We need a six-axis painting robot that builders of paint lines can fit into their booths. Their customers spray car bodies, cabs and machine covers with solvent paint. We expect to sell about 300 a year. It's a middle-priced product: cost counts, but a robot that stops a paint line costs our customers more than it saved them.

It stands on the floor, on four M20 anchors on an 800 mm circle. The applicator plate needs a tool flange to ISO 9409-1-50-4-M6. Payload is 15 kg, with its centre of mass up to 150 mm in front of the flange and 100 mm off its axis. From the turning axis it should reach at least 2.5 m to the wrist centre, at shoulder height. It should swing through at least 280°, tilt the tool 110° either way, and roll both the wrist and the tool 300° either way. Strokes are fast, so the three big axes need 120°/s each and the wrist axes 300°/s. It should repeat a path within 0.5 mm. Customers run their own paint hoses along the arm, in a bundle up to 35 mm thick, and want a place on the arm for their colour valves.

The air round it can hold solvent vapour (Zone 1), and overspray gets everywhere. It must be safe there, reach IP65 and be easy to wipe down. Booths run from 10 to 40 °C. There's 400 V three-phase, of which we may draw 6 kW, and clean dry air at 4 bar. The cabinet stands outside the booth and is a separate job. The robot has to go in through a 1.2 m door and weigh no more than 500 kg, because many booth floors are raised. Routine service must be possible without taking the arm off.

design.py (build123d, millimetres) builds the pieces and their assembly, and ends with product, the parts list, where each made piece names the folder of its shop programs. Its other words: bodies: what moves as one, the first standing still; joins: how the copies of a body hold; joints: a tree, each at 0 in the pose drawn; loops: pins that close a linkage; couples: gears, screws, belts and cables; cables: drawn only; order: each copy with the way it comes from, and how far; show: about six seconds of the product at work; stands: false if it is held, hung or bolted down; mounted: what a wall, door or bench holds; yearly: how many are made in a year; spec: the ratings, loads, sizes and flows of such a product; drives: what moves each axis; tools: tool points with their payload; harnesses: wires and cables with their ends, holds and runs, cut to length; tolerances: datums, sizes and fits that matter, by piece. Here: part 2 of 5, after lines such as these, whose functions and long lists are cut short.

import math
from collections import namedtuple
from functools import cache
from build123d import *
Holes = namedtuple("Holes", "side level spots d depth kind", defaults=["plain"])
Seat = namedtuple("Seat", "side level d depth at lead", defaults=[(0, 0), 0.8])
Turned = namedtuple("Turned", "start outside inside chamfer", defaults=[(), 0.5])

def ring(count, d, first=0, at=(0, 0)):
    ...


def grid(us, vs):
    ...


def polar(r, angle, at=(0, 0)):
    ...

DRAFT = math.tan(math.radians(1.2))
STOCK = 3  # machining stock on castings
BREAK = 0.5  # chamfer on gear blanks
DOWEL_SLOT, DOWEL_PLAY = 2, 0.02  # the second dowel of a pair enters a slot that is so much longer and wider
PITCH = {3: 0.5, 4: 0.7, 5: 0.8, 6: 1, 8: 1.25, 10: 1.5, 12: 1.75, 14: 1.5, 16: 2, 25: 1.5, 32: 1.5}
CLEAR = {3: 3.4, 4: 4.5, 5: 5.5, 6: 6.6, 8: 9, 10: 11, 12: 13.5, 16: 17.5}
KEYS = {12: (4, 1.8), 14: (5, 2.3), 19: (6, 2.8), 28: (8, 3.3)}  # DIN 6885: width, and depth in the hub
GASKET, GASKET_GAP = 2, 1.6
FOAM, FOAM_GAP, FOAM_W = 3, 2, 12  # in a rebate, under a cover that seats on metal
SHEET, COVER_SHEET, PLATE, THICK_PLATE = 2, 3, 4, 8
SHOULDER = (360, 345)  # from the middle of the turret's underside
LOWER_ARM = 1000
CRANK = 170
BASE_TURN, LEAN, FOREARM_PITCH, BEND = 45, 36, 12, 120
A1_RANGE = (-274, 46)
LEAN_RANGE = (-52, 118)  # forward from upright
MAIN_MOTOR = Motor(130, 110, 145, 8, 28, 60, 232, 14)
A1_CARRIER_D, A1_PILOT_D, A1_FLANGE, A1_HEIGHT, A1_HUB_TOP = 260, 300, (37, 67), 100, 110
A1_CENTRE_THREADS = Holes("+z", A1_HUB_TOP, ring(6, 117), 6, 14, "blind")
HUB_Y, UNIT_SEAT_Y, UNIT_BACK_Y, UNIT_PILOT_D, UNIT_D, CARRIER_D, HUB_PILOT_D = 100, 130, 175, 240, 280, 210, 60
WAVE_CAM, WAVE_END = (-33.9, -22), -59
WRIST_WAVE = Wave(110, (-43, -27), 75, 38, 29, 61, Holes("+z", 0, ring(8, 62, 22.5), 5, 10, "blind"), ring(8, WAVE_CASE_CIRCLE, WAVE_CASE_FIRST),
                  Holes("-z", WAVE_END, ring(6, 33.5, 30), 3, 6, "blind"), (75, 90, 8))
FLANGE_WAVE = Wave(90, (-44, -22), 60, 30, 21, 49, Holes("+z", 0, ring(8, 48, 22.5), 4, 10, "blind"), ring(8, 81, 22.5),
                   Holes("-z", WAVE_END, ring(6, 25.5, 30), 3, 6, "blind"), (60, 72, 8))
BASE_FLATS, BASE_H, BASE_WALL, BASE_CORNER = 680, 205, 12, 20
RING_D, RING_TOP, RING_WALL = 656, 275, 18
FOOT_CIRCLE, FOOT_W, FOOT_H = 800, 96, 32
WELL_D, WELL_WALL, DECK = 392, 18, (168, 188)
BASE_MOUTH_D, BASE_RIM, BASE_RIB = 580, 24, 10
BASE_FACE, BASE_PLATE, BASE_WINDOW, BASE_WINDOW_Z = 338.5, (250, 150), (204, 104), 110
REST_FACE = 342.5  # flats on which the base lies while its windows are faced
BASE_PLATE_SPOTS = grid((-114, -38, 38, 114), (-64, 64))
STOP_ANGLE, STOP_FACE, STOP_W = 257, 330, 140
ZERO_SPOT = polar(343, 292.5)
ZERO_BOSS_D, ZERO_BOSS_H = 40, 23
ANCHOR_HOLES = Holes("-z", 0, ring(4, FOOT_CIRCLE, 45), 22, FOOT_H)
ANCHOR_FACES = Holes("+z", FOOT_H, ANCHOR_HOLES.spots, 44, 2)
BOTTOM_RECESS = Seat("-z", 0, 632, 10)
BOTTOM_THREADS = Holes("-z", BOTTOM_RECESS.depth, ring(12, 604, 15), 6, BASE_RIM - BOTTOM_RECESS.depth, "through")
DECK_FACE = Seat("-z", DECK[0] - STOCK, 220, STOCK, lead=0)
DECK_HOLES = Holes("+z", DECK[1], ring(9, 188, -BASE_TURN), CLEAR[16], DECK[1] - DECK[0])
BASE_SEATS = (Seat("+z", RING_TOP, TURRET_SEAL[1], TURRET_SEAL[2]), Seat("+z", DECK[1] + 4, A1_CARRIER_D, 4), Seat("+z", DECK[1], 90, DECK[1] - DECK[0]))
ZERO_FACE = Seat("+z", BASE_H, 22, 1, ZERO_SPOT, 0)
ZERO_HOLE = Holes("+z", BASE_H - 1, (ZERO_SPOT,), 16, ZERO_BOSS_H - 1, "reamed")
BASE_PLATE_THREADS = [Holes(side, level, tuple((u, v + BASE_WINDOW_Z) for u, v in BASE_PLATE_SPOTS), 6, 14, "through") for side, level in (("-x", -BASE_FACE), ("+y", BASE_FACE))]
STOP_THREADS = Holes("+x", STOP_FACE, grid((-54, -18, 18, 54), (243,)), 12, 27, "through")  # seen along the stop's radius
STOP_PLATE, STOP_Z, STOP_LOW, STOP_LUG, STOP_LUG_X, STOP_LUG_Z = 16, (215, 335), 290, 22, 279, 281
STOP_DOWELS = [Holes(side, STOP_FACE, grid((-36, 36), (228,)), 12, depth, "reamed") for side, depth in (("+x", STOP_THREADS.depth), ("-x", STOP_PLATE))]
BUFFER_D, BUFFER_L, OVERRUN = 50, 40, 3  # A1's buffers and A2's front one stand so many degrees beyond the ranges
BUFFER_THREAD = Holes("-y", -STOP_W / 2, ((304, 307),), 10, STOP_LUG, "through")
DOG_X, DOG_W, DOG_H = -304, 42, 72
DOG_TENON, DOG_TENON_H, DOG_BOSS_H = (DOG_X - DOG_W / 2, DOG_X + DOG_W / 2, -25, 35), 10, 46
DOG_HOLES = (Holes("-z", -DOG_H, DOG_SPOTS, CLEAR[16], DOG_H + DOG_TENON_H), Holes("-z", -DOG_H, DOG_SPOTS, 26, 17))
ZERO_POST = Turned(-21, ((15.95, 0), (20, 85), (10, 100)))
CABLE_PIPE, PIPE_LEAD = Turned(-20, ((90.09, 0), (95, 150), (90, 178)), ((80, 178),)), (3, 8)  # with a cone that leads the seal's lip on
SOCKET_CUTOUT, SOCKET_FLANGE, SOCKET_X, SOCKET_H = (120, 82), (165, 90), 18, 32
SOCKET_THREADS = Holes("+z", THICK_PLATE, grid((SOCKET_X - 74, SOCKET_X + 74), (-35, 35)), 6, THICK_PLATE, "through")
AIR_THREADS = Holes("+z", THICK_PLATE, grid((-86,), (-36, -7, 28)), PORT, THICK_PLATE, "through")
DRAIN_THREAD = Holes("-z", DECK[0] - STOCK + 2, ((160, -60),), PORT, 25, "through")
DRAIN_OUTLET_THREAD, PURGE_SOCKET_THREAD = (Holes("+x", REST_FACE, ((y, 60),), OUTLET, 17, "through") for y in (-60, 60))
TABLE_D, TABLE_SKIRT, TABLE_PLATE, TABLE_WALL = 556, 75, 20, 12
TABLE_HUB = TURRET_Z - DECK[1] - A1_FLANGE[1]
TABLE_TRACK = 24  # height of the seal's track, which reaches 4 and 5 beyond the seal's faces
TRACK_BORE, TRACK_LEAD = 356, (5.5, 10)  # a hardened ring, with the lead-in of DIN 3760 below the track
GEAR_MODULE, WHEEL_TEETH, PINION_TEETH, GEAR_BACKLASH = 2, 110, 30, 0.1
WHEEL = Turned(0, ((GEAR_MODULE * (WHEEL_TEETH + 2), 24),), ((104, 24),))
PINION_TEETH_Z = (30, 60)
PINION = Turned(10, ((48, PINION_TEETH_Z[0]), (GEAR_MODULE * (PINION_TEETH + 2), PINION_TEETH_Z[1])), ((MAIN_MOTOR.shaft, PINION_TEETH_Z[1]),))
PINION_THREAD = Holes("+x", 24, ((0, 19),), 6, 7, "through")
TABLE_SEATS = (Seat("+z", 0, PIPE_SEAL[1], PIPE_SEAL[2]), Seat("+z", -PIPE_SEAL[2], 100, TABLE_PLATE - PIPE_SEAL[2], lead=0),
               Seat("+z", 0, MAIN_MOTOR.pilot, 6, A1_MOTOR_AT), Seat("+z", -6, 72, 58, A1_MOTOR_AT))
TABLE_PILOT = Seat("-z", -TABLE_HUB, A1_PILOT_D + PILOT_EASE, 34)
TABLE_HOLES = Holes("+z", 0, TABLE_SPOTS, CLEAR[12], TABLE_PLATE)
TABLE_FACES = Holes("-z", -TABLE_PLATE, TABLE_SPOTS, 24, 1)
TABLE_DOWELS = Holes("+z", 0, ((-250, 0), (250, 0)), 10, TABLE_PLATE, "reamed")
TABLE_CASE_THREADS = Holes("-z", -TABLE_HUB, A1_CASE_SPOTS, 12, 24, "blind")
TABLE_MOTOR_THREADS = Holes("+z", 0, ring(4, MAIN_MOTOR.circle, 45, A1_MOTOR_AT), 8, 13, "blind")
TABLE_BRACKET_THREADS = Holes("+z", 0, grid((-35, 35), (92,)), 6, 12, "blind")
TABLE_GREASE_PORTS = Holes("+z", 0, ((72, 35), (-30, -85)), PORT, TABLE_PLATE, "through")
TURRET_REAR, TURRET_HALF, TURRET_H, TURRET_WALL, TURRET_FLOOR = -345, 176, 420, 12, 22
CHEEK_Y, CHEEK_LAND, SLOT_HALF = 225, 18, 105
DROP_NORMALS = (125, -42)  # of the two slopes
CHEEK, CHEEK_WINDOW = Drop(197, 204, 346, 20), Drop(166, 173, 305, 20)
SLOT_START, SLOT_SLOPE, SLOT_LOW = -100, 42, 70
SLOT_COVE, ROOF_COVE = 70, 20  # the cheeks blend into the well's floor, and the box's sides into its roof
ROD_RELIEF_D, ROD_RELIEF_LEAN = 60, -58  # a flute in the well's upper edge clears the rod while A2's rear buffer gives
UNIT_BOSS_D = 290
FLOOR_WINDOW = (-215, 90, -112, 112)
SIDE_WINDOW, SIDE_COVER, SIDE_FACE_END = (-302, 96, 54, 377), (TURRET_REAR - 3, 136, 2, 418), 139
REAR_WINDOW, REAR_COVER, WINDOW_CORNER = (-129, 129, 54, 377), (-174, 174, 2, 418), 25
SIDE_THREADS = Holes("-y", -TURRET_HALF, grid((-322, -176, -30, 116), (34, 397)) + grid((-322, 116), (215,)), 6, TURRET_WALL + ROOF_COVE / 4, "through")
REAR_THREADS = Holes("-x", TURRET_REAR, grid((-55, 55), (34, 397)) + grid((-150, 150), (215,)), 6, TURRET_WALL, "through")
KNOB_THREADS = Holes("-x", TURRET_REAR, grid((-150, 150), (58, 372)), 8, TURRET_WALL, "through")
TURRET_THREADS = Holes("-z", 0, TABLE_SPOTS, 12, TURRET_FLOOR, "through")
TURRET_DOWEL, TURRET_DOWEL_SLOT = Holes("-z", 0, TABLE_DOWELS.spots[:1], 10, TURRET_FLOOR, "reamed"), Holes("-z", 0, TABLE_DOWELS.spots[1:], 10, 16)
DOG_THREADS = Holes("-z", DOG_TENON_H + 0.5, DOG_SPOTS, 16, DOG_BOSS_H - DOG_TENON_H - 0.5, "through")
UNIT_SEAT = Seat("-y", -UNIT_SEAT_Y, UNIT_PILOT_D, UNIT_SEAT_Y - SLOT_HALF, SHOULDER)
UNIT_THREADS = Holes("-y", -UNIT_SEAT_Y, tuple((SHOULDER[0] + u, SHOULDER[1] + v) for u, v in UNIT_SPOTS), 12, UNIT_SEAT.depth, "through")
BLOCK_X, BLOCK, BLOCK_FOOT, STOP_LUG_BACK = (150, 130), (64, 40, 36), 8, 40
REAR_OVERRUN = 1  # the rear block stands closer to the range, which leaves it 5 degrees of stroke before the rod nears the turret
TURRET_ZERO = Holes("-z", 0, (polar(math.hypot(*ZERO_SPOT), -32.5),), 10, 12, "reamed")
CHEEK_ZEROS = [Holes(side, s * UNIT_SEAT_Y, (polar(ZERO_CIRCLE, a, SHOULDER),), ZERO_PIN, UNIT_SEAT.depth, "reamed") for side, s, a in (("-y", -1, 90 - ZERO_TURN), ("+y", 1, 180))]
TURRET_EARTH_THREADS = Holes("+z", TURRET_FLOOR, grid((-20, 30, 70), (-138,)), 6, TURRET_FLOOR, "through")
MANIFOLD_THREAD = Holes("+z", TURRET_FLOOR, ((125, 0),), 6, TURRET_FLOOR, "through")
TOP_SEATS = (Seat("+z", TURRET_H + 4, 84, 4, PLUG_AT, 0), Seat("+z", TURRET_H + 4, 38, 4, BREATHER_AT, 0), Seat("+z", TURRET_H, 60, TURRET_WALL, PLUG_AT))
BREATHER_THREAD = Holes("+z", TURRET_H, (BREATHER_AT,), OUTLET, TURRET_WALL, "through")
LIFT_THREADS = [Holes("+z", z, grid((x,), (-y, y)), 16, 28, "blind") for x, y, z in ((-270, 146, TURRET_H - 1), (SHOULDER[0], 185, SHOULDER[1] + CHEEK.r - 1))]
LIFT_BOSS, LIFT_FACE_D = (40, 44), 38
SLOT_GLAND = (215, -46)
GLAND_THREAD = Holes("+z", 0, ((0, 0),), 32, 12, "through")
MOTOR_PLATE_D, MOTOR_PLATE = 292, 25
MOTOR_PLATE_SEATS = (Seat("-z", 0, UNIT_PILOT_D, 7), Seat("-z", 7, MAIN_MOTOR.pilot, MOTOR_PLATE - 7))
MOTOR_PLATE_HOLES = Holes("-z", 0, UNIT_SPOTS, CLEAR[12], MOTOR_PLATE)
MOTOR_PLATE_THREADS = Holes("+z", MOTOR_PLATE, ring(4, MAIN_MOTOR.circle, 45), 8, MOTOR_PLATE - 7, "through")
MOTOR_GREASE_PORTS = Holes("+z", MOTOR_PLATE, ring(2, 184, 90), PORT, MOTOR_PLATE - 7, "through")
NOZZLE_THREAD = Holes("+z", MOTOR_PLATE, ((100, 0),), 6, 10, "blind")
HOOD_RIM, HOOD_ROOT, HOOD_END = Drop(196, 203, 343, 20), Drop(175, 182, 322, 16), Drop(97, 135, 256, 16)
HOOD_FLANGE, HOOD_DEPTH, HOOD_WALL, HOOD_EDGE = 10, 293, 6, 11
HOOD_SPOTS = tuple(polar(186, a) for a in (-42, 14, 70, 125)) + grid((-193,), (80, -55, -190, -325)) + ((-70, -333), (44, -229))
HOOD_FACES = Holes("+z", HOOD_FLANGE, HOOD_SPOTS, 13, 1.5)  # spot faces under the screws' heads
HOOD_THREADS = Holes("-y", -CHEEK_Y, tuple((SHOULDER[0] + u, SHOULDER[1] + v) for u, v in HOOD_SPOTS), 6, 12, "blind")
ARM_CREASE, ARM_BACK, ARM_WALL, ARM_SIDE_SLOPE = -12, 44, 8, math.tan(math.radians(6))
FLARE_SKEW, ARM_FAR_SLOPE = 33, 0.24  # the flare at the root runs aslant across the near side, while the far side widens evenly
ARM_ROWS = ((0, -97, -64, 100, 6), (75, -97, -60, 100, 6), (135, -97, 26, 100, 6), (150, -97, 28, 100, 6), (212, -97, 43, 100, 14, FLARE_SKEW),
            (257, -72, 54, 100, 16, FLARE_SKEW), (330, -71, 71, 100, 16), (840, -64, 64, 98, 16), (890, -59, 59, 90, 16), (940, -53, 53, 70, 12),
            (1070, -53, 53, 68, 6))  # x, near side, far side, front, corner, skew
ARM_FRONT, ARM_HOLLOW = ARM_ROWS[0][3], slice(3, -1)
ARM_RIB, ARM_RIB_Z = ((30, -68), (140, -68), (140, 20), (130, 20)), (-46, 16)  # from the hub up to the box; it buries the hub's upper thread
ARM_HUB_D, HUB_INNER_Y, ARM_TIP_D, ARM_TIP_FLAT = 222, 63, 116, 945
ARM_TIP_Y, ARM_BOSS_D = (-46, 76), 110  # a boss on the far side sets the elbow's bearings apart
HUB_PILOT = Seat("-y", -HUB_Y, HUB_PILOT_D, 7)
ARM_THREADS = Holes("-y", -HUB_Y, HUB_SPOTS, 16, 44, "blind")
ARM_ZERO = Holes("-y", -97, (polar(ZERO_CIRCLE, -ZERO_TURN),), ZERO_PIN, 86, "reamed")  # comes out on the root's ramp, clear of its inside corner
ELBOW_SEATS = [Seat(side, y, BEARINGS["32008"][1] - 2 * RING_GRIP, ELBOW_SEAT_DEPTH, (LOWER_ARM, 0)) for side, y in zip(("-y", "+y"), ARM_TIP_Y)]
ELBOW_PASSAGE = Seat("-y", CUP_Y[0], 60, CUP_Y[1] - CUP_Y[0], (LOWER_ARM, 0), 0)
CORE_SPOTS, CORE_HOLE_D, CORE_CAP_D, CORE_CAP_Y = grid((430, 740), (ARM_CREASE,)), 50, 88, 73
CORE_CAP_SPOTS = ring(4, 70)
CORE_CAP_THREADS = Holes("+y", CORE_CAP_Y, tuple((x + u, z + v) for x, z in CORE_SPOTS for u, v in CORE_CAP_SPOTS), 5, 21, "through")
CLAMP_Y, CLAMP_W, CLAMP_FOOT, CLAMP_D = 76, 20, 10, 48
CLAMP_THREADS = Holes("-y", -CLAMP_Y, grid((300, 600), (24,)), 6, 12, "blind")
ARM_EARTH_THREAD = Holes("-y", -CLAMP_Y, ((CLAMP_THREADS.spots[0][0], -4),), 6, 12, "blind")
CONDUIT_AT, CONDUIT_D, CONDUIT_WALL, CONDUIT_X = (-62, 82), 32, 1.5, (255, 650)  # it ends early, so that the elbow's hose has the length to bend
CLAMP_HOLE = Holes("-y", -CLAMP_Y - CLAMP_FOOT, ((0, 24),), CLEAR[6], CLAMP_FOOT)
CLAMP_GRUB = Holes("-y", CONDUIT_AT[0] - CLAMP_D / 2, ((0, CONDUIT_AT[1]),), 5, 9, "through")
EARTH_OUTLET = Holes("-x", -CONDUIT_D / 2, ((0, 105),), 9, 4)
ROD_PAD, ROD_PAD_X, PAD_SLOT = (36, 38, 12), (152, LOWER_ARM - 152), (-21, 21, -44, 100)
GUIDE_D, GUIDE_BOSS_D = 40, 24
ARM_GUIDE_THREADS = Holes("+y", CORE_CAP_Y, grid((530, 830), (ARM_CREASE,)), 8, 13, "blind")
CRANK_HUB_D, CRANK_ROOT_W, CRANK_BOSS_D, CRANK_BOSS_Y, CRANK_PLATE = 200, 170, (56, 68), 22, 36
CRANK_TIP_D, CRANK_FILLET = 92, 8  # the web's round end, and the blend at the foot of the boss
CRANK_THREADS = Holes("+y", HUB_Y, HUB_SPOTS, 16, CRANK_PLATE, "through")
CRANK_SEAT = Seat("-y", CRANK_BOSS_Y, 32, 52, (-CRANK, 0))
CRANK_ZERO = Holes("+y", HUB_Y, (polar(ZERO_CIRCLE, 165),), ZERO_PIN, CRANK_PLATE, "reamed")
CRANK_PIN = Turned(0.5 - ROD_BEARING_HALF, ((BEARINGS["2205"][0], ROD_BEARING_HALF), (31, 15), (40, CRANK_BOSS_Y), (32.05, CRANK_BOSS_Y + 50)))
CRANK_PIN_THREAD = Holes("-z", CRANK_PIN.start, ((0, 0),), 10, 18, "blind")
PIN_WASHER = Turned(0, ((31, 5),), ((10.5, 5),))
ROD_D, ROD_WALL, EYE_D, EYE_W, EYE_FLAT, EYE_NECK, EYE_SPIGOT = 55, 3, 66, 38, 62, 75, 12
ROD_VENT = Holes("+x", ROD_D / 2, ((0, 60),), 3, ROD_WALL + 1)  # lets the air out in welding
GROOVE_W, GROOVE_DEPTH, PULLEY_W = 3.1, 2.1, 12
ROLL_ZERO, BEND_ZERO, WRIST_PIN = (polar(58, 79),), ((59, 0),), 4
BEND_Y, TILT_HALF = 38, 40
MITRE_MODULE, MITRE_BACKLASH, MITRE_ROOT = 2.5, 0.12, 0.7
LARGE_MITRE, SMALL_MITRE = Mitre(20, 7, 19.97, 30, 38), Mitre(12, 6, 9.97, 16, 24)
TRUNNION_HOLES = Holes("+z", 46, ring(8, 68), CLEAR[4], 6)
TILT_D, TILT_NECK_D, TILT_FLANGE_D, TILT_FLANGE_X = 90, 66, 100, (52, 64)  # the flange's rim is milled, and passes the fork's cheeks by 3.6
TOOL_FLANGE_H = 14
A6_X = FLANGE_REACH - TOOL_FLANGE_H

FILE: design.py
TILT_SEATS = (Seat("-y", -TILT_HALF, 58, 70), Seat("+y", TILT_HALF, WRIST_WAVE.out, TILT_HALF - BEND_Y, lead=0.5),
              Seat("+x", TILT_FLANGE_X[1], FLANGE_WAVE.d, 2, lead=0.5), Seat("+x", TILT_FLANGE_X[1] - 2, 42, 44))
TILT_HOLES = (Holes("-y", -TILT_HALF, TRUNNION_HOLES.spots, 4, 12, "blind"), Holes("+y", BEND_Y, WRIST_WAVE.threads.spots, CLEAR[5], 8),
              Holes("+x", TILT_FLANGE_X[1] - 2, FLANGE_WAVE.spots, 4, 13, "through"))
TILT_FLUTES = Holes("-y", -TILT_HALF, WRIST_WAVE.threads.spots, 9, TILT_SEATS[0].depth)  # for the heads of the output's screws
TILT_PORTS = Holes("-x", 2 - TILT_D / 2, grid((-16, 16), (0,)), 6, 16, "through")
TILT_ZEROS = (Holes("-y", -TILT_FLANGE_D / 2, BEND_ZERO, WRIST_PIN, 8, "reamed"), Holes("+z", TILT_FLANGE_D / 2, BEND_ZERO, WRIST_PIN, 8, "reamed"))
GEAR_STUB = Turned(13, ((10, SMALL_MITRE.back), (16, 43), (25, A6_X + WAVE_END), (FLANGE_WAVE.bore + 0.03, 67)))
NOSE_CAP = Turned(-19.5, ((100, 12),), ((FLANGE_WAVE.d + 0.05, 0), (64, 4), (FLANGE_WAVE.seal[1], 12)))
NOSE_HOLES = Holes("+z", 12, FLANGE_WAVE.spots, CLEAR[4], 12)
# Tool flange ISO 9409-1-50-4-M6
TOOL_FLANGE = Turned(-3, ((30.06, 0), (63, TOOL_FLANGE_H)), ((0, 8), (31.5, TOOL_FLANGE_H)))
TOOL_THREADS = Holes("+z", TOOL_FLANGE_H, ring(4, 50, 45), 6, TOOL_FLANGE_H, "through")
TOOL_FLANGE_HOLES = (Holes("+z", TOOL_FLANGE_H, FLANGE_WAVE.threads.spots, CLEAR[4], TOOL_FLANGE_H), Holes("+z", TOOL_FLANGE_H, FLANGE_WAVE.threads.spots, 8, 6),
                     TOOL_THREADS, Holes("+z", TOOL_FLANGE_H, ring(1, 50), 6, TOOL_FLANGE_H, "reamed"))
MOUNT_D, MOUNT_H, APPLICATOR_NECK, APPLICATOR_ANGLE, APPLICATOR_TURN = 76, 18, 62, 30, -30
APPLICATOR = ((0, -22), (42, -22), (70, -4), (60, 150), (50, 175), (30, 205), (16, 208), (32, 230), (0, 230))  # radius, height

# ---- Cable brackets and encoder board
BRACKET_T, BRACKET_R, TRUNK_D, GROMMET_D = 3, 3, 18.5, 36
MAST_W, MAST_Y, MAST_H, MAST_FOOT, BRACKET_NOSE = 120, 72, 230, 106, -32
HANGER_W, HANGER_Y, HANGER_DROP, HANGER_FOOT = 90, 125, 96, 175
HANGER_THREADS = Holes("-z", DECK[0] - STOCK, grid((-30, 30), (150,)), 6, 12, "blind")
EARTH_THREADS = [HANGER_THREADS._replace(spots=((70, 160),)), Holes("+y", BASE_FACE, ((0, 17),), 6, 12, "blind")]  # inside, and outside for the booth's bonding lead
LINK_SPOTS, LINK_CUTOUT = grid((-44, -20, 4), (185,)), (10.5, 15)  # for the plug pairs of the wrist motors, Mini-Fit 2 x 3
PURGE_LINK, PURGE_LINK_D, MAST_TAB = (73, 200), 16.2, 28  # the purge circuits' metal M12 pair stands on a tab, 50 clear of those and of the board
LOCK_WASHER = (6.4, 11, 0.7)  # DIN 6798
BOARD, BOARD_Z, BOARD_SPOTS, STANDOFF = (110, 100, 1.6), 95, grid((-49, 49), (-44, 44)), 10
PACK, PACK_EAR, PACK_AT = (80, 40, 40), (14, 4), (-110, 138)  # the encoders' backup battery, behind the far side cover
PACK_SPOTS = grid((-47, 47), (0,))
PACK_THREADS = Holes("+z", TURRET_FLOOR, tuple((PACK_AT[0] + u, PACK_AT[1] + v) for u, v in PACK_SPOTS), 6, TURRET_FLOOR, "through")
MAST_THREADS = Holes("+y", MAST_Y + BRACKET_T, tuple((u, v + BOARD_Z) for u, v in BOARD_SPOTS), 3, BRACKET_T, "through")


# ======== Sketches and features that the pieces share

CUT, COMMON = Mode.SUBTRACT, Mode.INTERSECT
AXES = {"x": Vector(1, 0, 0), "y": Vector(0, 1, 0), "z": Vector(0, 0, 1)}
FAR = 2000


def way(side):
    return AXES[side[1]] * (1 if side[0] == "+" else -1)


def point(axis, level, u, v):
    return Vector({"x": (level, u, v), "y": (u, level, v), "z": (u, v, level)}[axis])


def plane(axis, level):
    return {"x": Plane.YZ.offset(level), "y": Plane.XZ.offset(-level), "z": Plane.XY.offset(level)}[axis]


def facing(side, level, at=(0, 0)):
    """The place on a face, with z out of it."""
    return Plane(point(side[1], level, *at), x_dir=AXES["y" if side[1] == "x" else "x"], z_dir=way(side)).location


def mouths(holes, rise=0):
    return [facing(holes.side, holes.level, at) * Pos(0, 0, rise) for at in holes.spots]


def opposite(feature):
    return feature._replace(side={"+": "-", "-": "+"}[feature.side[0]] + feature.side[1], level=-feature.level)


def both(*features):
    return [f for feature in features for f in (feature, opposite(feature))]


def disc(d, *spots):
    with BuildSketch() as sketch:
        with Locations(*(spots or [(0, 0)])):
            Circle(d / 2)
    return sketch.sketch


def outline(points, radii=0):
    """A polygon with one radius at all corners, or one for each."""
    radii = radii if isinstance(radii, (tuple, list)) else [radii] * len(points)
    clockwise = sum(a[0] * b[1] - a[1] * b[0] for a, b in zip(points, [*points[1:], points[0]])) < 0
    with BuildSketch() as sketch:
        Polygon(*(points[::-1] if clockwise else points), align=None)
        for corner, r in zip(points, radii):
            if r:
                fillet(sketch.vertices().sort_by_distance((*corner, 0))[0], r)
    return sketch.sketch


def panel(u0, u1, v0, v1, r=0, grow=0):
    return outline([(u0 - grow, v0 - grow), (u1 + grow, v0 - grow), (u1 + grow, v1 + grow), (u0 - grow, v1 + grow)], r)


def centred(w, h, r=0, at=(0, 0)):
    return panel(at[0] - w / 2, at[0] + w / 2, at[1] - h / 2, at[1] + h / 2, r)


def regular(sides, flats, r=0):
    return outline(ring(sides, flats / math.cos(math.pi / sides), 180 / sides), r)


def oblong(a, ra, b, rb):
    """Two circles on the u axis, at a and b, with their tangents."""
    angle = math.degrees(math.acos((ra - rb) / (b - a)))
    with BuildSketch() as sketch:
        with BuildLine():
            right = ThreePointArc(polar(rb, -angle, (b, 0)), (b + rb, 0), polar(rb, angle, (b, 0)))
            left = ThreePointArc(polar(ra, angle, (a, 0)), (a - ra, 0), polar(ra, -angle, (a, 0)))
            Line(right @ 1, left @ 0)
            Line(left @ 1, right @ 0)
        make_face()
    return sketch.sketch


def ear(u, d, root, top):
    """A round end at u that hangs from a wider root."""
    def touch(x, turn):
        return polar(d / 2, math.degrees(math.atan2(top, x - u) + turn * math.acos(d / 2 / math.hypot(top, x - u))), (u, 0))

    with BuildSketch() as sketch:
        with BuildLine():
            Polyline(touch(root[1], -1), (root[1], top), (root[0], top), touch(root[0], 1))
            ThreePointArc(touch(root[0], 1), (u, -d / 2), touch(root[1], -1))
        make_face()
    return sketch.sketch


def drop(size, grow=0, at=(0, 0)):
    r, back, down, corner = (v + grow for v in size)
    upper, lower = (polar(1, a) for a in DROP_NORMALS)
    corners = [(-back, (r + back * upper[0]) / upper[1]), (-back, -down), ((r + down * lower[1]) / lower[0], -down)]
    corners = [(at[0] + u, at[1] + v) for u, v in corners]
    first, last = (polar(r, a, at) for a in DROP_NORMALS)
    with BuildSketch() as sketch:
        with BuildLine():
            Polyline(first, *corners, last)
            ThreePointArc(last, polar(r, 45, at), first)
        make_face()
        fillet([sketch.vertices().sort_by_distance((*c, 0))[0] for c in corners], corner)
    return sketch.sketch


def ridged(u0, u1, v0, v1, parting=0):
    """A section with draft both ways from a parting line at v: u0 to u1 wide at its farther end."""
    reach = max(v1 - parting, parting - v0)
    rows = [(v, (reach - abs(v - parting)) * DRAFT) for v in (v0, parting, v1)]
    return outline([(u1 + g, v) for v, g in rows] + [(u0 - g, v) for v, g in rows[::-1]])


def mirrored(half):
    return [*half, *[(-u, v) for u, v in half[::-1]]]


def prism(sketch, axis, a, b, mode=Mode.ADD, at=Location()):
    extrude(at * (plane(axis, min(a, b)) * sketch), abs(b - a), dir=(at * Pos(AXES[axis])).position - at.position, mode=mode)


def blend(axis, rows, mode=Mode.ADD, at=Location()):
    loft([at * (plane(axis, level) * sketch) for level, sketch in rows], ruled=True, mode=mode)


def spin(points, at=Location(), mode=Mode.ADD, radii=0):
    """Revolves (radius, height) points about the z axis of a place."""
    revolve(at * (Plane.XZ * outline(points, radii)), Axis.Z.located(at), mode=mode)


def skim(side, level, area=None, height=FAR):
    """Machines a face: takes off what stands beyond it."""
    prism(area or centred(2 * FAR, 2 * FAR), side[1], level, level + (height if side[0] == "+" else -height), CUT)


def tap_drill(d):
    return round(d - PITCH[d] + 0.01, 1)


def drill(*patterns, at=Location()):
    for h in patterns:
        with Locations(*[at * mouth for mouth in mouths(h)]):
            Cylinder(h.d / 2, h.depth, align=(Align.CENTER, Align.CENTER, Align.MAX), mode=CUT)
            if h.kind == "blind":
                Cylinder(tap_drill(h.d) / 2, h.depth + 2 * PITCH[h.d], align=(Align.CENTER, Align.CENTER, Align.MAX), mode=CUT)


def dowel_slot(hole):
    """It lies along u, as the two dowels do, and takes up the scatter of their distance."""
    with BuildSketch() as sketch:
        with Locations(*hole.spots):
            SlotOverall(hole.d + DOWEL_SLOT, hole.d + DOWEL_PLAY)
    return sketch.sketch


def cut_slot(hole):
    skim(hole.side, from_behind(hole).level, dowel_slot(hole), hole.depth)


def bore(*seats):
    for s in seats:
        mouth = [(s.d / 2, -s.lead), (s.d / 2 + s.lead, 0)] if s.lead else [(s.d / 2, 0)]
        spin([(0, 0), (0, -s.depth), (s.d / 2, -s.depth), *mouth], facing(s.side, s.level, s.at), CUT)


def contour(start, steps, edge, inside=False):
    """(radius, z) along stepped diameters, with a chamfer on each edge that stands out."""
    sign, points = (-1 if inside else 1), []
    for k, (d, to) in enumerate(steps):
        r, begin = d / 2, steps[k - 1][1] if k else start
        for z, other, along in ((begin, k - 1, 1), (to, k + 1, -1)):
            rise = sign * (r - steps[other][0] / 2) if 0 <= other < len(steps) else FAR
            c = min(edge, rise, (to - begin) / 4) if d and rise > 0 else 0
            points += [(r - sign * c, z), (r, z + along * c)][::along]
    return [p for k, p in enumerate(points) if not k or math.dist(p, points[k - 1]) > 1e-6]


def contours(size):
    hollow = size.inside or ((0, size.outside[-1][1]),)
    return contour(size.start, size.outside, size.chamfer), contour(size.start, hollow, size.chamfer, inside=True)


def led_on(size, step, rise, length):
    """The contours, with a cone for a seal's lip in place of the chamfer that ends a step."""
    (outside, inside), (d, end) = contours(size), size.outside[step]
    k = outside.index((d / 2, end - size.chamfer))
    return [*outside[:k], (d / 2, end - length), (d / 2 - rise, end), *outside[k + 2:]], inside


def turn(size):
    outside, inside = contours(size)
    spin(outside + inside[::-1])


def spot_faces(ports):
    """Seats for the heads of screws that close ports in a round wall."""
    return ports._replace(level=ports.level + (2 if ports.side[0] == "+" else -2), d=2 * ports.d, depth=2, kind="plain")


def from_behind(holes):
    """Through holes, seen from their other end."""
    return opposite(holes)._replace(level=holes.level + (-holes.depth if holes.side[0] == "+" else holes.depth))


def turned(size, *patterns, keyed=0):
    with BuildPart() as part:
        turn(size)
        if keyed:
            keyway(keyed)
        drill(*patterns)
    return part.part


def keyway(d, z0=-FAR, z1=FAR):
    width, depth = KEYS[d]
    prism(panel(0, d / 2 + depth, -width / 2, width / 2), "z", z0, z1, CUT)


def key(d, z0, z1):
    width, depth = KEYS[d]
    prism(panel(d / 2 - 3, d / 2 + depth - 0.3, -width / 2, width / 2), "z", z0, z1)


def flat(shape, thickness, *cutouts, holes=()):
    with BuildPart() as part:
        prism(shape, "z", 0, thickness)
        for cutout in cutouts:
            prism(cutout, "z", 0, thickness, CUT)
        drill(*holes)
    return part.part


def passing(holes):
    return disc(CLEAR[holes.d], *holes.spots)


def tube(d, wall, length, *holes):
    return flat(disc(d), length, disc(d - 2 * wall), holes=holes)


def half_tooth(module, teeth, r, backlash):
    """Half the angle of an involute tooth of 20 degrees at radius r, in radians."""
    pressure, pitch_r = math.radians(20), module * teeth / 2
    here = math.acos(min(1, pitch_r * math.cos(pressure) / r))
    return (math.pi * module / 2 - backlash) / (2 * pitch_r) + math.tan(pressure) - pressure - math.tan(here) + here


def spur_teeth(teeth, z0, z1):
    pitch_r = GEAR_MODULE * teeth / 2
    root, tip = pitch_r - 1.25 * GEAR_MODULE, pitch_r + 1.2 * GEAR_MODULE
    form = max(pitch_r * math.cos(math.radians(20)), root + 0.3)
    flank = [(r, math.degrees(half_tooth(GEAR_MODULE, teeth, r, GEAR_BACKLASH))) for r in (root, form, pitch_r, tip)]
    near, far = [polar(r, a) for r, a in flank], [polar(r, 360 / teeth - a) for r, a in flank]
    with BuildSketch() as gap:
        with BuildLine():
            Polyline(far[1], far[0], near[0], near[1])
            ThreePointArc(*near[1:])
            Line(near[3], far[3])
            ThreePointArc(*far[:0:-1])
        make_face()
    with BuildSketch() as gaps:
        with PolarLocations(0, teeth):
            add(gap.sketch)
    prism(gaps.sketch, "z", z0, z1, CUT)


def pulley(size, teeth, d, *patterns, keyed=0):
    with BuildSketch() as grooves:
        with PolarLocations(d / 2, teeth):
            SlotOverall(2 * GROOVE_DEPTH, GROOVE_W)
    with BuildPart() as part:
        turn(size)
        prism(grooves.sketch, "z", 0, PULLEY_W, CUT)
        if keyed:
            keyway(keyed)
        drill(*patterns)
    return part.part


def mitre_point(gear, height, share=1):
    """(radius, z) at a height above the pitch cone, at a share of the cone distance; the apex is the origin."""
    r = MITRE_MODULE * gear.teeth / 2
    return (r + height * math.sqrt(0.5)) * share, (r - height * math.sqrt(0.5)) * share


def mitre_toe(gear):
    return 1 - gear.face / (MITRE_MODULE * gear.teeth * math.sqrt(0.5))


def mitre_blank(gear):
    """The outside of the blank, from its front face to its back."""
    toe, tip, heel = mitre_point(gear, MITRE_MODULE, mitre_toe(gear)), mitre_point(gear, MITRE_MODULE), mitre_point(gear, -1.8 * MITRE_MODULE)
    return [toe, tip, heel, (gear.hub / 2, heel[1]), (gear.hub / 2, gear.back - BREAK), (gear.hub / 2 - BREAK, gear.back)]


def mitre_dish(gear, edge=BREAK):
    """The inside of the blank: the dish within the teeth, and the bore."""
    rim, floor = mitre_point(gear, MITRE_MODULE, mitre_toe(gear)), mitre_point(gear, -1.3 * MITRE_MODULE, mitre_toe(gear))
    return [(rim[0] - 0.3, rim[1]), (floor[0] - 0.3, floor[1]), *contour(floor[1], ((gear.bore, gear.back),), edge, inside=True)]


def mitre_flank(gear):
    """Points up one flank of the gap on +x, at the heel."""
    virtual, points = gear.teeth * math.sqrt(2), []
    for height in (h * MITRE_MODULE for h in (-1.25, -0.55, 0, 0.55, 1.15)):
        r, z = mitre_point(gear, height)
        tooth = half_tooth(MITRE_MODULE, virtual, MITRE_MODULE * virtual / 2 + height, MITRE_BACKLASH) * math.sqrt(2)
        points.append(Vector(*polar(r, 180 / gear.teeth - math.degrees(tooth)), z))
    return points


def mitre(gear):
    level = mitre_point(gear, 0)[1]
    half = [(p.X * level / p.Z, p.Y * level / p.Z) for p in mitre_flank(gear)]
    half.append((half[-1][0] + 2 * MITRE_MODULE, half[-1][1]))
    section = half + [(u, -v) for u, v in half[::-1]]
    radii = [MITRE_ROOT, *[0] * (len(section) - 2), MITRE_ROOT]
    with BuildPart() as gap:
        blend("z", [(level * s, outline([(u * s, v * s) for u, v in section], [r * s for r in radii])) for s in (0.5, 1.3)])
    with BuildPart() as part:
        spin(mitre_blank(gear) + mitre_dish(gear)[::-1])
        with PolarLocations(0, gear.teeth):
            add(gap.part, mode=CUT)
    return part.part


# ======== Base

STOP_IN_BASE = Rot(0, 0, STOP_ANGLE - BASE_TURN)


@cache
def base_outside():
    rise = RING_TOP + STOCK - BASE_H
    with BuildPart() as part:
        blend("z", [(z, regular(8, BASE_FLATS + 2 * (BASE_H - z) * DRAFT, BASE_CORNER)) for z in (-STOCK, BASE_H)])
        fillet(part.edges().group_by(Axis.Z)[-1], 4)
        blend("z", [(BASE_H, disc(RING_D + 2 * rise * DRAFT)), (RING_TOP + STOCK, disc(RING_D))])
        blend("z", [(z, panel(RING_D / 2 - 40, STOP_FACE + 2, -STOP_W / 2, STOP_W / 2, 3, g)) for z, g in ((BASE_H - 5, (rise + 5) * DRAFT), (RING_TOP + STOCK, 0))], at=STOP_IN_BASE)
        for angle in range(45, 360, 90):
            rows = [(z, oblong(BASE_FLATS / 2 - 20, FOOT_W / 2 + 12 + g, FOOT_CIRCLE / 2, FOOT_W / 2 + g)) for z, g in ((-STOCK, 2), (FOOT_H, 0))]
            blend("z", rows, at=Rot(0, 0, angle))
        spin([(0, DECK[1] + 4), (WELL_D / 2 - 3, DECK[1] + 4), (WELL_D / 2 + 4, RING_TOP + STOCK), (0, RING_TOP + STOCK)], mode=CUT, radii=(0, 8, 0, 0))
    return part.part


@cache
def base_room():
    inner, roof, under = BASE_FLATS - 2 * BASE_WALL - 4, RING_TOP - BASE_WALL, DECK[0] - STOCK
    with BuildPart() as part:
        prism(regular(8, inner, BASE_CORNER / 2), "z", BASE_RIM, BASE_H - BASE_WALL)
        fillet(part.edges().group_by(Axis.Z)[0], 6)
        well, wall = WELL_D / 2 + WELL_WALL, RING_D / 2 - RING_WALL
        spin([(0, under), (wall, under), (wall, roof), (0, roof)], radii=(0, 0, 6, 0))
        spin([(0, under), (well - 5, under), (well + 5, roof), (0, roof)], mode=CUT, radii=(0, 15, 0, 0))
        for angle in (45, 135):
            prism(centred(BASE_FLATS, BASE_RIB), "z", under + 8, roof, CUT, Rot(0, 0, angle))
        prism(disc(ZERO_BOSS_D, ZERO_SPOT), "z", BASE_H - ZERO_BOSS_H, BASE_H, CUT)
        prism(disc(BASE_MOUTH_D), "z", -STOCK - 1, BASE_RIM)
        window = centred(*BASE_WINDOW, 15, (0, BASE_WINDOW_Z))
        prism(window, "x", -BASE_FACE - 10, -inner / 2)
        prism(window, "y", inner / 2, BASE_FACE + 10)
    return part.part


def make_base():
    with BuildPart() as part:
        add(base_outside())
        add(base_room(), mode=CUT)
        for side, level in (("-z", 0), ("+z", RING_TOP), ("-x", -BASE_FACE), ("+y", BASE_FACE), ("+x", REST_FACE), ("-y", -REST_FACE)):
            skim(side, level)
        prism(panel(-STOP_W, STOP_W, STOP_Z[0] - 2, RING_TOP), "x", STOP_FACE, BASE_FLATS, CUT, STOP_IN_BASE)
        bore(BOTTOM_RECESS, DECK_FACE, *BASE_SEATS, ZERO_FACE)
        drill(ANCHOR_HOLES, ANCHOR_FACES, BOTTOM_THREADS, DECK_HOLES, HANGER_THREADS, ZERO_HOLE, *BASE_PLATE_THREADS, *EARTH_THREADS)
        drill(DRAIN_THREAD, spot_faces(DRAIN_THREAD), DRAIN_OUTLET_THREAD, PURGE_SOCKET_THREAD)
        drill(STOP_THREADS, STOP_DOWELS[0], at=STOP_IN_BASE)
    return part.part


def make_bottom_plate():
    return flat(disc(BOTTOM_RECESS.d - 4), PLATE, passing(BOTTOM_THREADS))


def make_bottom_gasket():
    return flat(disc(BOTTOM_RECESS.d - 4), GASKET, passing(BOTTOM_THREADS), disc(BASE_MOUTH_D))


def make_service_plate():
    return flat(centred(*BASE_PLATE, 6), PLATE, disc(CLEAR[6], *BASE_PLATE_SPOTS))


def connector_blank():
    return flat(centred(*BASE_PLATE, 6), THICK_PLATE, disc(CLEAR[6], *BASE_PLATE_SPOTS), centred(*SOCKET_CUTOUT, 3, (SOCKET_X, 0)))


def make_connector_plate():
    with BuildPart() as part:
        add(connector_blank())
        drill(SOCKET_THREADS, AIR_THREADS)
    return part.part


def make_plate_gasket():
    return flat(centred(*BASE_PLATE, 6), GASKET, disc(CLEAR[6], *BASE_PLATE_SPOTS), centred(*BASE_WINDOW, 15))


def stop_outline():
    half = STOP_W / 2
    return outline([(-half, STOP_Z[0]), (half, STOP_Z[0]), (half, STOP_LOW), (-10, STOP_Z[1]), (-half, STOP_Z[1])], 2)


def make_stop_bracket():
    with BuildPart() as part:
        prism(stop_outline(), "x", STOP_LUG_X, STOP_FACE + STOP_PLATE)
        edge = STOP_LUG - STOP_W / 2
        skim("-x", STOP_FACE, outline([(-FAR, 0), (FAR, 0), (FAR, FAR), (edge, FAR), (edge, STOP_LUG_Z), (-FAR, STOP_LUG_Z)]))
        drill(Holes("+x", STOP_FACE + STOP_PLATE, STOP_THREADS.spots, CLEAR[12], STOP_PLATE), BUFFER_THREAD, STOP_DOWELS[1])
    return part.part


def dog_outline():
    """Each flank lands flat on its buffer."""
    def flank(a1, buffer):
        turn = math.radians(a1 - STOP_ANGLE)
        return [(x, round((buffer - x * math.sin(turn)) / math.cos(turn))) for x in DOG_TENON[:2]]

    return outline(flank(A1_RANGE[1] + OVERRUN, -STOP_W / 2 - BUFFER_L) + flank(A1_RANGE[0] - OVERRUN, STOP_LUG - STOP_W / 2 + BUFFER_L)[::-1], 3)


def dog_tenon(play=0):
    return panel(*DOG_TENON, 10 + play, play)


def make_stop_dog():
    with BuildPart() as part:
        prism(dog_outline(), "z", -DOG_H, 0)
        prism(dog_tenon(), "z", 0, DOG_TENON_H)
        drill(*DOG_HOLES)
    return part.part


def make_zero_post():
    return turned(ZERO_POST)


def pipe_contours():
    return led_on(CABLE_PIPE, -1, *PIPE_LEAD)


def make_cable_pipe():
    outside, inside = pipe_contours()
    with BuildPart() as part:
        spin(outside + inside[::-1])
    return part.part


def make_cable_hanger():
    t, r, y, low = BRACKET_T, BRACKET_R, HANGER_Y, -HANGER_DROP
    points = [(BRACKET_NOSE, low), (y + t, low), (y + t, -t), (HANGER_FOOT, -t), (HANGER_FOOT, 0), (y, 0), (y, low + t), (BRACKET_NOSE, low + t)]
    with BuildPart() as part:
        prism(outline(points, (0, r + t, r, 0, 0, r + t, r, 0)), "x", -HANGER_W / 2, HANGER_W / 2)
        drill(Holes("+z", 0, HANGER_THREADS.spots, CLEAR[6], t), Holes("-z", low, ((0, 0),), GROMMET_D, t))
    return part.part


# ======== Turret

@cache
def turntable_outside():
    r, hub, inner, low = TABLE_D / 2, TRACK_BORE / 2 + STOCK, A1_PILOT_D / 2 - STOCK, -TABLE_HUB - STOCK
    section = [(0, STOCK), (r, STOCK), (r - 2, -TABLE_SKIRT), (r - TABLE_WALL, -TABLE_SKIRT), (r - TABLE_WALL - 2, -TABLE_PLATE), (hub + 2.5, -TABLE_PLATE),
               (hub, low), (inner, low), (inner - 2.5, -TABLE_PLATE), (0, -TABLE_PLATE)]
    with BuildPart() as part:
        spin(section, radii=(0, 0, 3, 3, 5, 6, 0, 0, 6, 0))
        for angle in (65, 115, 245, 295):
            blend("z", [(z, panel(hub - 5, r - 8, -w, w)) for z, w in ((-TABLE_SKIRT + 10, 4), (-TABLE_PLATE + 1, 6))], at=Rot(0, 0, angle))
    return part.part

def make_turntable():
    track, top = TRACK_BORE / 2, TABLE_TRACK - TABLE_HUB
    with BuildPart() as part:
        add(turntable_outside())
        skim("+z", 0)
        skim("-z", -TABLE_HUB)
        spin([(track - 1, -TABLE_HUB), (track + 20, -TABLE_HUB), (track + 20, top), (track, top), (track, 1 - TABLE_HUB)], mode=CUT)
        bore(*TABLE_SEATS, TABLE_PILOT)
        drill(TABLE_HOLES, TABLE_FACES, TABLE_DOWELS, TABLE_CASE_THREADS, TABLE_MOTOR_THREADS, TABLE_BRACKET_THREADS, TABLE_GREASE_PORTS)
    return part.part


def make_turret_wheel():
    with BuildPart() as part:
        turn(WHEEL)
        spur_teeth(WHEEL_TEETH, 0, WHEEL.outside[0][1])
        prism(passing(A1_CENTRE_THREADS), "z", 0, FAR, CUT)
    return part.part


def make_turret_pinion():
    with BuildPart() as part:
        turn(PINION)
        spur_teeth(PINION_TEETH, *PINION_TEETH_Z)
        keyway(MAIN_MOTOR.shaft)
        drill(PINION_THREAD)
    return part.part


def slot_height(x):
    return TURRET_H - (x - SLOT_START) * math.tan(math.radians(SLOT_SLOPE))


def slot_outline(grow=0):
    """The well between the cheeks, in which the crank and the rod swing."""
    slope = math.radians(SLOT_SLOPE)
    start, low, high = SLOT_START - grow / math.sin(slope), SLOT_LOW - grow, 2 * TURRET_H
    points = [(start + (TURRET_H - z) / math.tan(slope), z) for z in (high, low)]
    return outline([*points, (2 * SHOULDER[0], low), (2 * SHOULDER[0], high)], (0, 60 + grow, 0, 0))


def leaning(lean):
    """The lower arm's place in the turret."""
    return Pos(SHOULDER[0], 0, SHOULDER[1]) * Rot(0, lean - 90, 0)


SLOT_GLAND_PLACE = Pos(*SLOT_GLAND, slot_height(SLOT_GLAND[0])) * Rot(0, SLOT_SLOPE, 0)
# On the near wall, in the middle of each buffer block, with y toward its lug
STOP_BLOCKS = [leaning(lean - s * beyond) * facing("+y", -SLOT_HALF, (x, s * (face + BLOCK[1] / 2))) * Rot(0, 0, 90 + 90 * s)
               for lean, beyond, x, s, face in zip(LEAN_RANGE, (REAR_OVERRUN, OVERRUN), BLOCK_X, (1, -1), (ARM_BACK, ARM_FRONT))]
BLOCK_THREADS = Holes("+y", -SLOT_HALF, tuple((at.position.X, at.position.Z) for at in STOP_BLOCKS), 8, TURRET_WALL, "through")


@cache
def turret_outside():
    box, cheek = TURRET_HALF + STOCK, CHEEK_Y + STOCK
    with BuildPart() as part:
        blend("y", [(y, panel(TURRET_REAR - 2, SHOULDER[0] - 130, -2, TURRET_H, 0, (box - abs(y)) * DRAFT)) for y in (-box, 0, box)])
        blend("y", [(y, drop(CHEEK, (cheek - abs(y)) * DRAFT, SHOULDER)) for y in (-cheek, 0, cheek)])
    return part.part


@cache
def turret_slot(grow=0):
    with BuildPart() as part:
        prism(slot_outline(grow), "y", -SLOT_HALF - grow, SLOT_HALF + grow)
        fillet(part.edges().filter_by(Plane.XZ), 6 + grow)
        prism(panel(-SLOT_HALF, SLOT_HALF, SLOT_LOW, FAR, (SLOT_COVE, SLOT_COVE, 0, 0), grow), "x", -FAR, FAR, COMMON)
        prism(disc(ROD_RELIEF_D + 2 * grow, (0, CRANK)), "x", 0, LOWER_ARM, at=leaning(ROD_RELIEF_LEAN))
        for at in () if grow else STOP_BLOCKS:
            face, height = BLOCK[1] / 2, BLOCK[2]
            lug = outline([(face, -1), (face + STOP_LUG_BACK, -1), (face + STOP_LUG_BACK / 2, height), (face, height)], (0, 0, 5, 2))
            prism(lug, "x", -BLOCK[0] / 2, BLOCK[0] / 2, CUT, at)
    return part.part


@cache
def turret_room():
    box, cheek = TURRET_HALF - TURRET_WALL, CHEEK_Y - CHEEK_LAND
    with BuildPart() as part:
        prism(panel(TURRET_REAR + TURRET_WALL, SHOULDER[0] - 130, TURRET_FLOOR, TURRET_H - TURRET_WALL), "y", -box, box)
        fillet(part.edges(), 5)
        prism(panel(-box, box, 0, TURRET_H - TURRET_WALL, (0, 0, ROOF_COVE, ROOF_COVE)), "x", -FAR, FAR, COMMON)
        prism(drop(CHEEK._replace(down=SHOULDER[1] - TURRET_FLOOR + TURRET_WALL), -TURRET_WALL, SHOULDER), "y", -cheek, cheek)
        add(turret_slot(TURRET_WALL), mode=CUT)
        prism(disc(UNIT_BOSS_D, SHOULDER), "y", -UNIT_SEAT_Y - STOCK, UNIT_SEAT_Y + STOCK, CUT)
        prism(dog_tenon(14), "z", 0, DOG_BOSS_H, CUT)
        for threads in LIFT_THREADS:
            for x, y in threads.spots:
                boss = centred(LIFT_BOSS[0], 2 * LIFT_BOSS[0], 18, (x, y + math.copysign(LIFT_BOSS[0] / 2, y)))
                prism(boss, "z", threads.level - LIFT_BOSS[1], threads.level, CUT)
        prism(disc(UNIT_PILOT_D - 2 * STOCK, SHOULDER), "y", -cheek, cheek)
        for s in (-1, 1):
            prism(drop(CHEEK_WINDOW, 0, SHOULDER), "y", s * cheek, s * (CHEEK_Y + 10))
            prism(panel(*SIDE_WINDOW, WINDOW_CORNER), "y", s * box, s * (TURRET_HALF + 10))
        prism(panel(*REAR_WINDOW, WINDOW_CORNER), "x", TURRET_REAR - 10, TURRET_REAR + TURRET_WALL)
        prism(panel(*FLOOR_WINDOW, 25), "z", -10, TURRET_FLOOR)
    return part.part


def rebate(window, play=0):
    return panel(*window, WINDOW_CORNER + FOAM_W - play, FOAM_W - play)


def lift_faces():
    return [Holes("+z", threads.level + STOCK, threads.spots, LIFT_FACE_D, STOCK) for threads in LIFT_THREADS]


def make_turret():
    with BuildPart() as part:
        add(turret_outside())
        add(turret_slot(), mode=CUT)
        add(turret_room(), mode=CUT)
        skim("-z", 0)
        skim("-z", DOG_THREADS.level, dog_tenon(0.03))
        skim("-x", TURRET_REAR)
        skim("-x", TURRET_REAR + FOAM_GAP, rebate(REAR_WINDOW))
        for side, s in (("-y", -1), ("+y", 1)):
            skim(side, s * CHEEK_Y)
            skim(side, s * TURRET_HALF, panel(-FAR, SIDE_FACE_END, -FAR, FAR))
            skim(side, s * (TURRET_HALF - FOAM_GAP), rebate(SIDE_WINDOW))
            skim(side, s * UNIT_SEAT_Y, disc(UNIT_BOSS_D + 4, SHOULDER), 2 * STOCK)
        bore(*both(UNIT_SEAT), *TOP_SEATS)
        drill(*both(SIDE_THREADS, HOOD_THREADS, UNIT_THREADS), *CHEEK_ZEROS, BLOCK_THREADS)
        drill(REAR_THREADS, KNOB_THREADS, TURRET_THREADS, TURRET_DOWEL, DOG_THREADS, BREATHER_THREAD, TURRET_ZERO, TURRET_EARTH_THREADS, MANIFOLD_THREAD)
        drill(*LIFT_THREADS, *lift_faces(), PACK_THREADS)
        cut_slot(TURRET_DOWEL_SLOT)
        drill(GLAND_THREAD._replace(level=1, depth=TURRET_WALL + 2), at=SLOT_GLAND_PLACE)
    return part.part


def make_side_cover():
    return flat(panel(*SIDE_COVER, 4), COVER_SHEET, passing(SIDE_THREADS))


def make_side_gasket():
    return flat(rebate(SIDE_WINDOW, 0.3), FOAM, panel(*SIDE_WINDOW, WINDOW_CORNER))


def make_rear_cover():
    return flat(panel(*REAR_COVER, 4), COVER_SHEET, passing(REAR_THREADS), passing(KNOB_THREADS))


def make_rear_gasket():
    return flat(rebate(REAR_WINDOW, 0.3), FOAM, panel(*REAR_WINDOW, WINDOW_CORNER))


def mast_tab(at):
    return outline([(MAST_W / 2, at[1] - MAST_TAB / 2), *grid((at[0] + MAST_TAB / 2,), (at[1] - MAST_TAB / 2, at[1] + MAST_TAB / 2)), (MAST_W / 2, at[1] + MAST_TAB / 2)], (0, 6, 6, 0))


def make_cable_mast():
    t, r, y = BRACKET_T, BRACKET_R, MAST_Y
    points = [(y, 0), (MAST_FOOT, 0), (MAST_FOOT, t), (y + t, t), (y + t, MAST_H), (BRACKET_NOSE, MAST_H), (BRACKET_NOSE, MAST_H - t), (y, MAST_H - t)]
    with BuildPart() as part:
        prism(outline(points, (r + t, 0, 0, r, r + t, 0, 0, r)), "x", -MAST_W / 2, MAST_W / 2)
        drill(Holes("-z", 0, TABLE_BRACKET_THREADS.spots, CLEAR[6], t), Holes("+z", MAST_H, ((0, 0),), GROMMET_D, t), MAST_THREADS)
        for at in LINK_SPOTS:
            prism(centred(*LINK_CUTOUT, 0.5, at), "y", y, y + t, CUT)
        prism(mast_tab(PURGE_LINK), "y", y, y + t)
        prism(disc(PURGE_LINK_D, PURGE_LINK), "y", y, y + t, CUT)
    return part.part


def make_encoder_board():
    return flat(centred(*BOARD[:2]), BOARD[2], disc(3.2, *BOARD_SPOTS))


def make_motor_plate():
    with BuildPart() as part:
        prism(disc(MOTOR_PLATE_D), "z", 0, MOTOR_PLATE)
        bore(*MOTOR_PLATE_SEATS, Seat("+z", MOTOR_PLATE, MAIN_MOTOR.pilot, 1))
        drill(MOTOR_PLATE_HOLES, MOTOR_PLATE_THREADS, MOTOR_GREASE_PORTS, NOZZLE_THREAD)
    return part.part


@cache
def hood_outside():
    with BuildPart() as part:
        blend("z", [(HOOD_FLANGE, drop(HOOD_ROOT)), (HOOD_DEPTH, drop(HOOD_END))])
        fillet(part.edges().group_by(Axis.Z)[-1], HOOD_EDGE)
        blend("z", [(-STOCK, drop(HOOD_RIM, 0.5)), (HOOD_FLANGE, drop(HOOD_RIM))])
        fillet(part.faces().filter_by(Plane.XY).sort_by(Axis.Z)[1].inner_wires()[0].edges(), 3)
    return part.part


@cache
def hood_room():
    with BuildPart() as part:
        blend("z", [(HOOD_FLANGE, drop(HOOD_ROOT, -HOOD_WALL)), (HOOD_DEPTH - HOOD_WALL, drop(HOOD_END, 1 - HOOD_WALL))])
        fillet(part.edges().group_by(Axis.Z)[-1], HOOD_EDGE - HOOD_WALL)
        blend("z", [(-STOCK - 1, drop(HOOD_ROOT, 1 - HOOD_WALL)), (HOOD_FLANGE, drop(HOOD_ROOT, -HOOD_WALL))])
    return part.part


@cache
def make_right_hood():
    with BuildPart() as part:
        add(hood_outside())
        add(hood_room(), mode=CUT)
        skim("-z", 0)
        drill(Holes("-z", 0, HOOD_SPOTS, CLEAR[6], HOOD_FLANGE), HOOD_FACES)
    return part.part


def make_left_hood():
    with BuildPart() as part:
        mirror(make_right_hood(), Plane.XZ)
    return part.part


# ======== Lower arm, crank and rod

def arm_section(x, near, far, front, corner, skew=0, wall=0):
    cos, tan, r = math.cos(math.radians(skew)), math.tan(math.radians(skew)), max(corner - wall, 4)
    rows = [(z - ARM_CREASE, wall / cos + abs(z - ARM_CREASE) * ARM_SIDE_SLOPE) for z in (wall - front, ARM_CREASE, ARM_BACK - wall)]
    points = [(far - g - v * tan * ARM_FAR_SLOPE, v / cos) for v, g in rows] + [(near + g, v / cos) for v, g in rows[::-1]]
    return Pos(x, 0, ARM_CREASE) * Rot(0, -skew, 0) * (Plane.YZ * outline(points, (r, 0, r, r, 0, r)))


@cache
def arm_outside():
    with BuildPart() as hub:
        prism(disc(ARM_HUB_D, (0, ARM_CREASE)), "y", -2 * HUB_Y, 0)
        prism(ridged(-HUB_Y - 2, -HUB_INNER_Y - 3, ARM_CREASE - ARM_HUB_D / 2 - 2, ARM_CREASE + ARM_HUB_D / 2 + 2, ARM_CREASE), "x", -FAR, FAR, COMMON)
    with BuildSketch() as tip:
        add(panel(LOWER_ARM, FAR, -FAR, FAR))
        add(disc(ARM_TIP_D, (LOWER_ARM, ARM_CREASE)), mode=CUT)
    with BuildPart() as part:
        loft([arm_section(*row) for row in ARM_ROWS], ruled=True)
        prism(tip.sketch, "y", -FAR, FAR, CUT)
        add(hub.part)
        blend("z", [(z, Pos(0, -abs(z - ARM_CREASE) * ARM_SIDE_SLOPE) * outline(ARM_RIB)) for z in (ARM_RIB_Z[0], ARM_CREASE, ARM_RIB_Z[1])])
        prism(disc(ARM_BOSS_D, (LOWER_ARM, ARM_CREASE)), "y", 0, ARM_TIP_Y[1] + STOCK)
        prism(disc(CORE_CAP_D, *CORE_SPOTS), "y", 0, CORE_CAP_Y + STOCK)
        prism(disc(GUIDE_BOSS_D, *ARM_GUIDE_THREADS.spots), "y", 0, CORE_CAP_Y + STOCK)
        for x in ROD_PAD_X:
            blend("z", [(ARM_BACK - ROD_PAD[2], panel(*PAD_SLOT, 5)), (ARM_BACK + 1, panel(*PAD_SLOT, 11, 6))], CUT, Pos(x, 0, 0))
        for x, z in CLAMP_THREADS.spots:
            pad = (x - CLAMP_W / 2, x + CLAMP_W / 2, -CLAMP_Y - 2, -CLAMP_Y + 30, 2)
            blend("z", [(ARM_CREASE - 12, panel(*pad)), (ARM_CREASE, panel(*pad, 1.2)), (z + 12, panel(*pad))])
    return part.part


@cache
def arm_room():
    with BuildPart() as part:
        loft([arm_section(*row, wall=ARM_WALL) for row in ARM_ROWS[ARM_HOLLOW]], ruled=True)
        for x in ROD_PAD_X:
            blend("z", [(ARM_BACK - ROD_PAD[2] - 12, panel(*PAD_SLOT, 13, 8)), (ARM_BACK, panel(*PAD_SLOT, 29, 24))], CUT, Pos(x, 0, 0))
        prism(disc(GUIDE_BOSS_D, *ARM_GUIDE_THREADS.spots), "y", CORE_CAP_Y - 21, FAR, CUT)
        prism(disc(CORE_HOLE_D, *CORE_SPOTS), "y", 0, CORE_CAP_Y + 10)
    return part.part


def make_lower_arm():
    with BuildPart() as part:
        add(arm_outside())
        add(arm_room(), mode=CUT)
        skim("-y", -HUB_Y)
        skim("-y", ARM_TIP_Y[0], panel(ARM_TIP_FLAT, FAR, -FAR, FAR))
        skim("+y", ARM_TIP_Y[1])
        skim("+y", CORE_CAP_Y, panel(0, LOWER_ARM - ARM_BOSS_D, -FAR, FAR))
        for x, z in CLAMP_THREADS.spots:
            skim("-y", -CLAMP_Y, centred(CLAMP_W + 6, FAR, 0, (x, z)))
        bore(HUB_PILOT, *ELBOW_SEATS, ELBOW_PASSAGE)
        drill(ARM_THREADS, ARM_ZERO, CORE_CAP_THREADS, CLAMP_THREADS, ARM_EARTH_THREAD, ARM_GUIDE_THREADS)
    return part.part


def make_core_cap():
    return flat(disc(CORE_CAP_D), SHEET, disc(CLEAR[5], *CORE_CAP_SPOTS))


def make_core_gasket():
    return flat(disc(CORE_CAP_D), GASKET, disc(CLEAR[5], *CORE_CAP_SPOTS), disc(CORE_HOLE_D))


def make_hood_gasket():
    return flat(drop(HOOD_RIM), GASKET, disc(CLEAR[6], *HOOD_SPOTS), drop(HOOD_ROOT, -3))


def make_conduit():
    return tube(CONDUIT_D, CONDUIT_WALL, CONDUIT_X[1] - CONDUIT_X[0], EARTH_OUTLET)


def clamp_outline():
    (y, z), r, toe = CONDUIT_AT, CLAMP_D / 2, CLAMP_HOLE.spots[0][1] - 12
    points = [(y - r, toe), (-CLAMP_Y, toe), (-CLAMP_Y, z - r), (y + r, z - r), (y + r, z + r), (y - r, z + r)]
    return outline(points, (2, 2, 7, r - 2, r - 2, r - 6))


def make_conduit_clamp():
    with BuildPart() as part:
        prism(clamp_outline(), "x", -CLAMP_W / 2, CLAMP_W / 2)
        bore(Seat("+x", CLAMP_W / 2, CONDUIT_D + 0.2, CLAMP_W, CONDUIT_AT))
        drill(CLAMP_HOLE, CLAMP_GRUB)
    return part.part


def make_rod_pad():
    return flat(centred(*ROD_PAD[:2], 8), ROD_PAD[2])


@cache
def crank_outside():
    inner, outer = HUB_Y - CRANK_PLATE, HUB_Y + STOCK
    with BuildPart() as part:
        blend("y", [(y, oblong(-CRANK, CRANK_TIP_D / 2 + g, 0, CRANK_ROOT_W / 2 + g)) for y, g in ((inner, 0), (outer, 1))])
        blend("y", [(y, disc(CRANK_HUB_D + 2 * g)) for y, g in ((inner, 0), (outer, 1))])
        fillet(part.edges().group_by(Axis.Y)[0], 2.5)
        blend("y", [(y, disc(d, CRANK_SEAT.at)) for y, d in zip((CRANK_BOSS_Y - STOCK, inner), CRANK_BOSS_D)])
        fillet(part.faces().filter_by(Plane.XZ).sort_by(Axis.Y)[1].inner_wires()[0].edges(), CRANK_FILLET)
    return part.part


def make_crank():
    with BuildPart() as part:
        add(crank_outside())
        skim("+y", HUB_Y)
        skim("-y", CRANK_BOSS_Y)
        bore(opposite(HUB_PILOT), CRANK_SEAT)
        drill(CRANK_THREADS, CRANK_ZERO)
    return part.part


def make_crank_pin():
    return turned(CRANK_PIN, CRANK_PIN_THREAD)


def make_pin_washer():
    return turned(PIN_WASHER)


def make_rod_tube():
    return tube(ROD_D, ROD_WALL, LOWER_ARM - 2 * EYE_NECK, ROD_VENT)


def eye_blank():
    """Turned along the rod, from the eye's end to the spigot."""
    return Turned(-EYE_D / 2 - 1, ((EYE_D + 8, EYE_FLAT - 22), (ROD_D, EYE_NECK), (ROD_D - 2 * ROD_WALL - 0.2, EYE_NECK + EYE_SPIGOT)))


def eye_outline():
    with BuildSketch() as sketch:
        Circle(EYE_D / 2)
        Rectangle(ROD_D + 1, 2 * EYE_NECK, align=(Align.CENTER, Align.MIN))
        fillet(sketch.vertices().filter_by_position(Axis.Y, 5, EYE_D), 12)
    return sketch.sketch
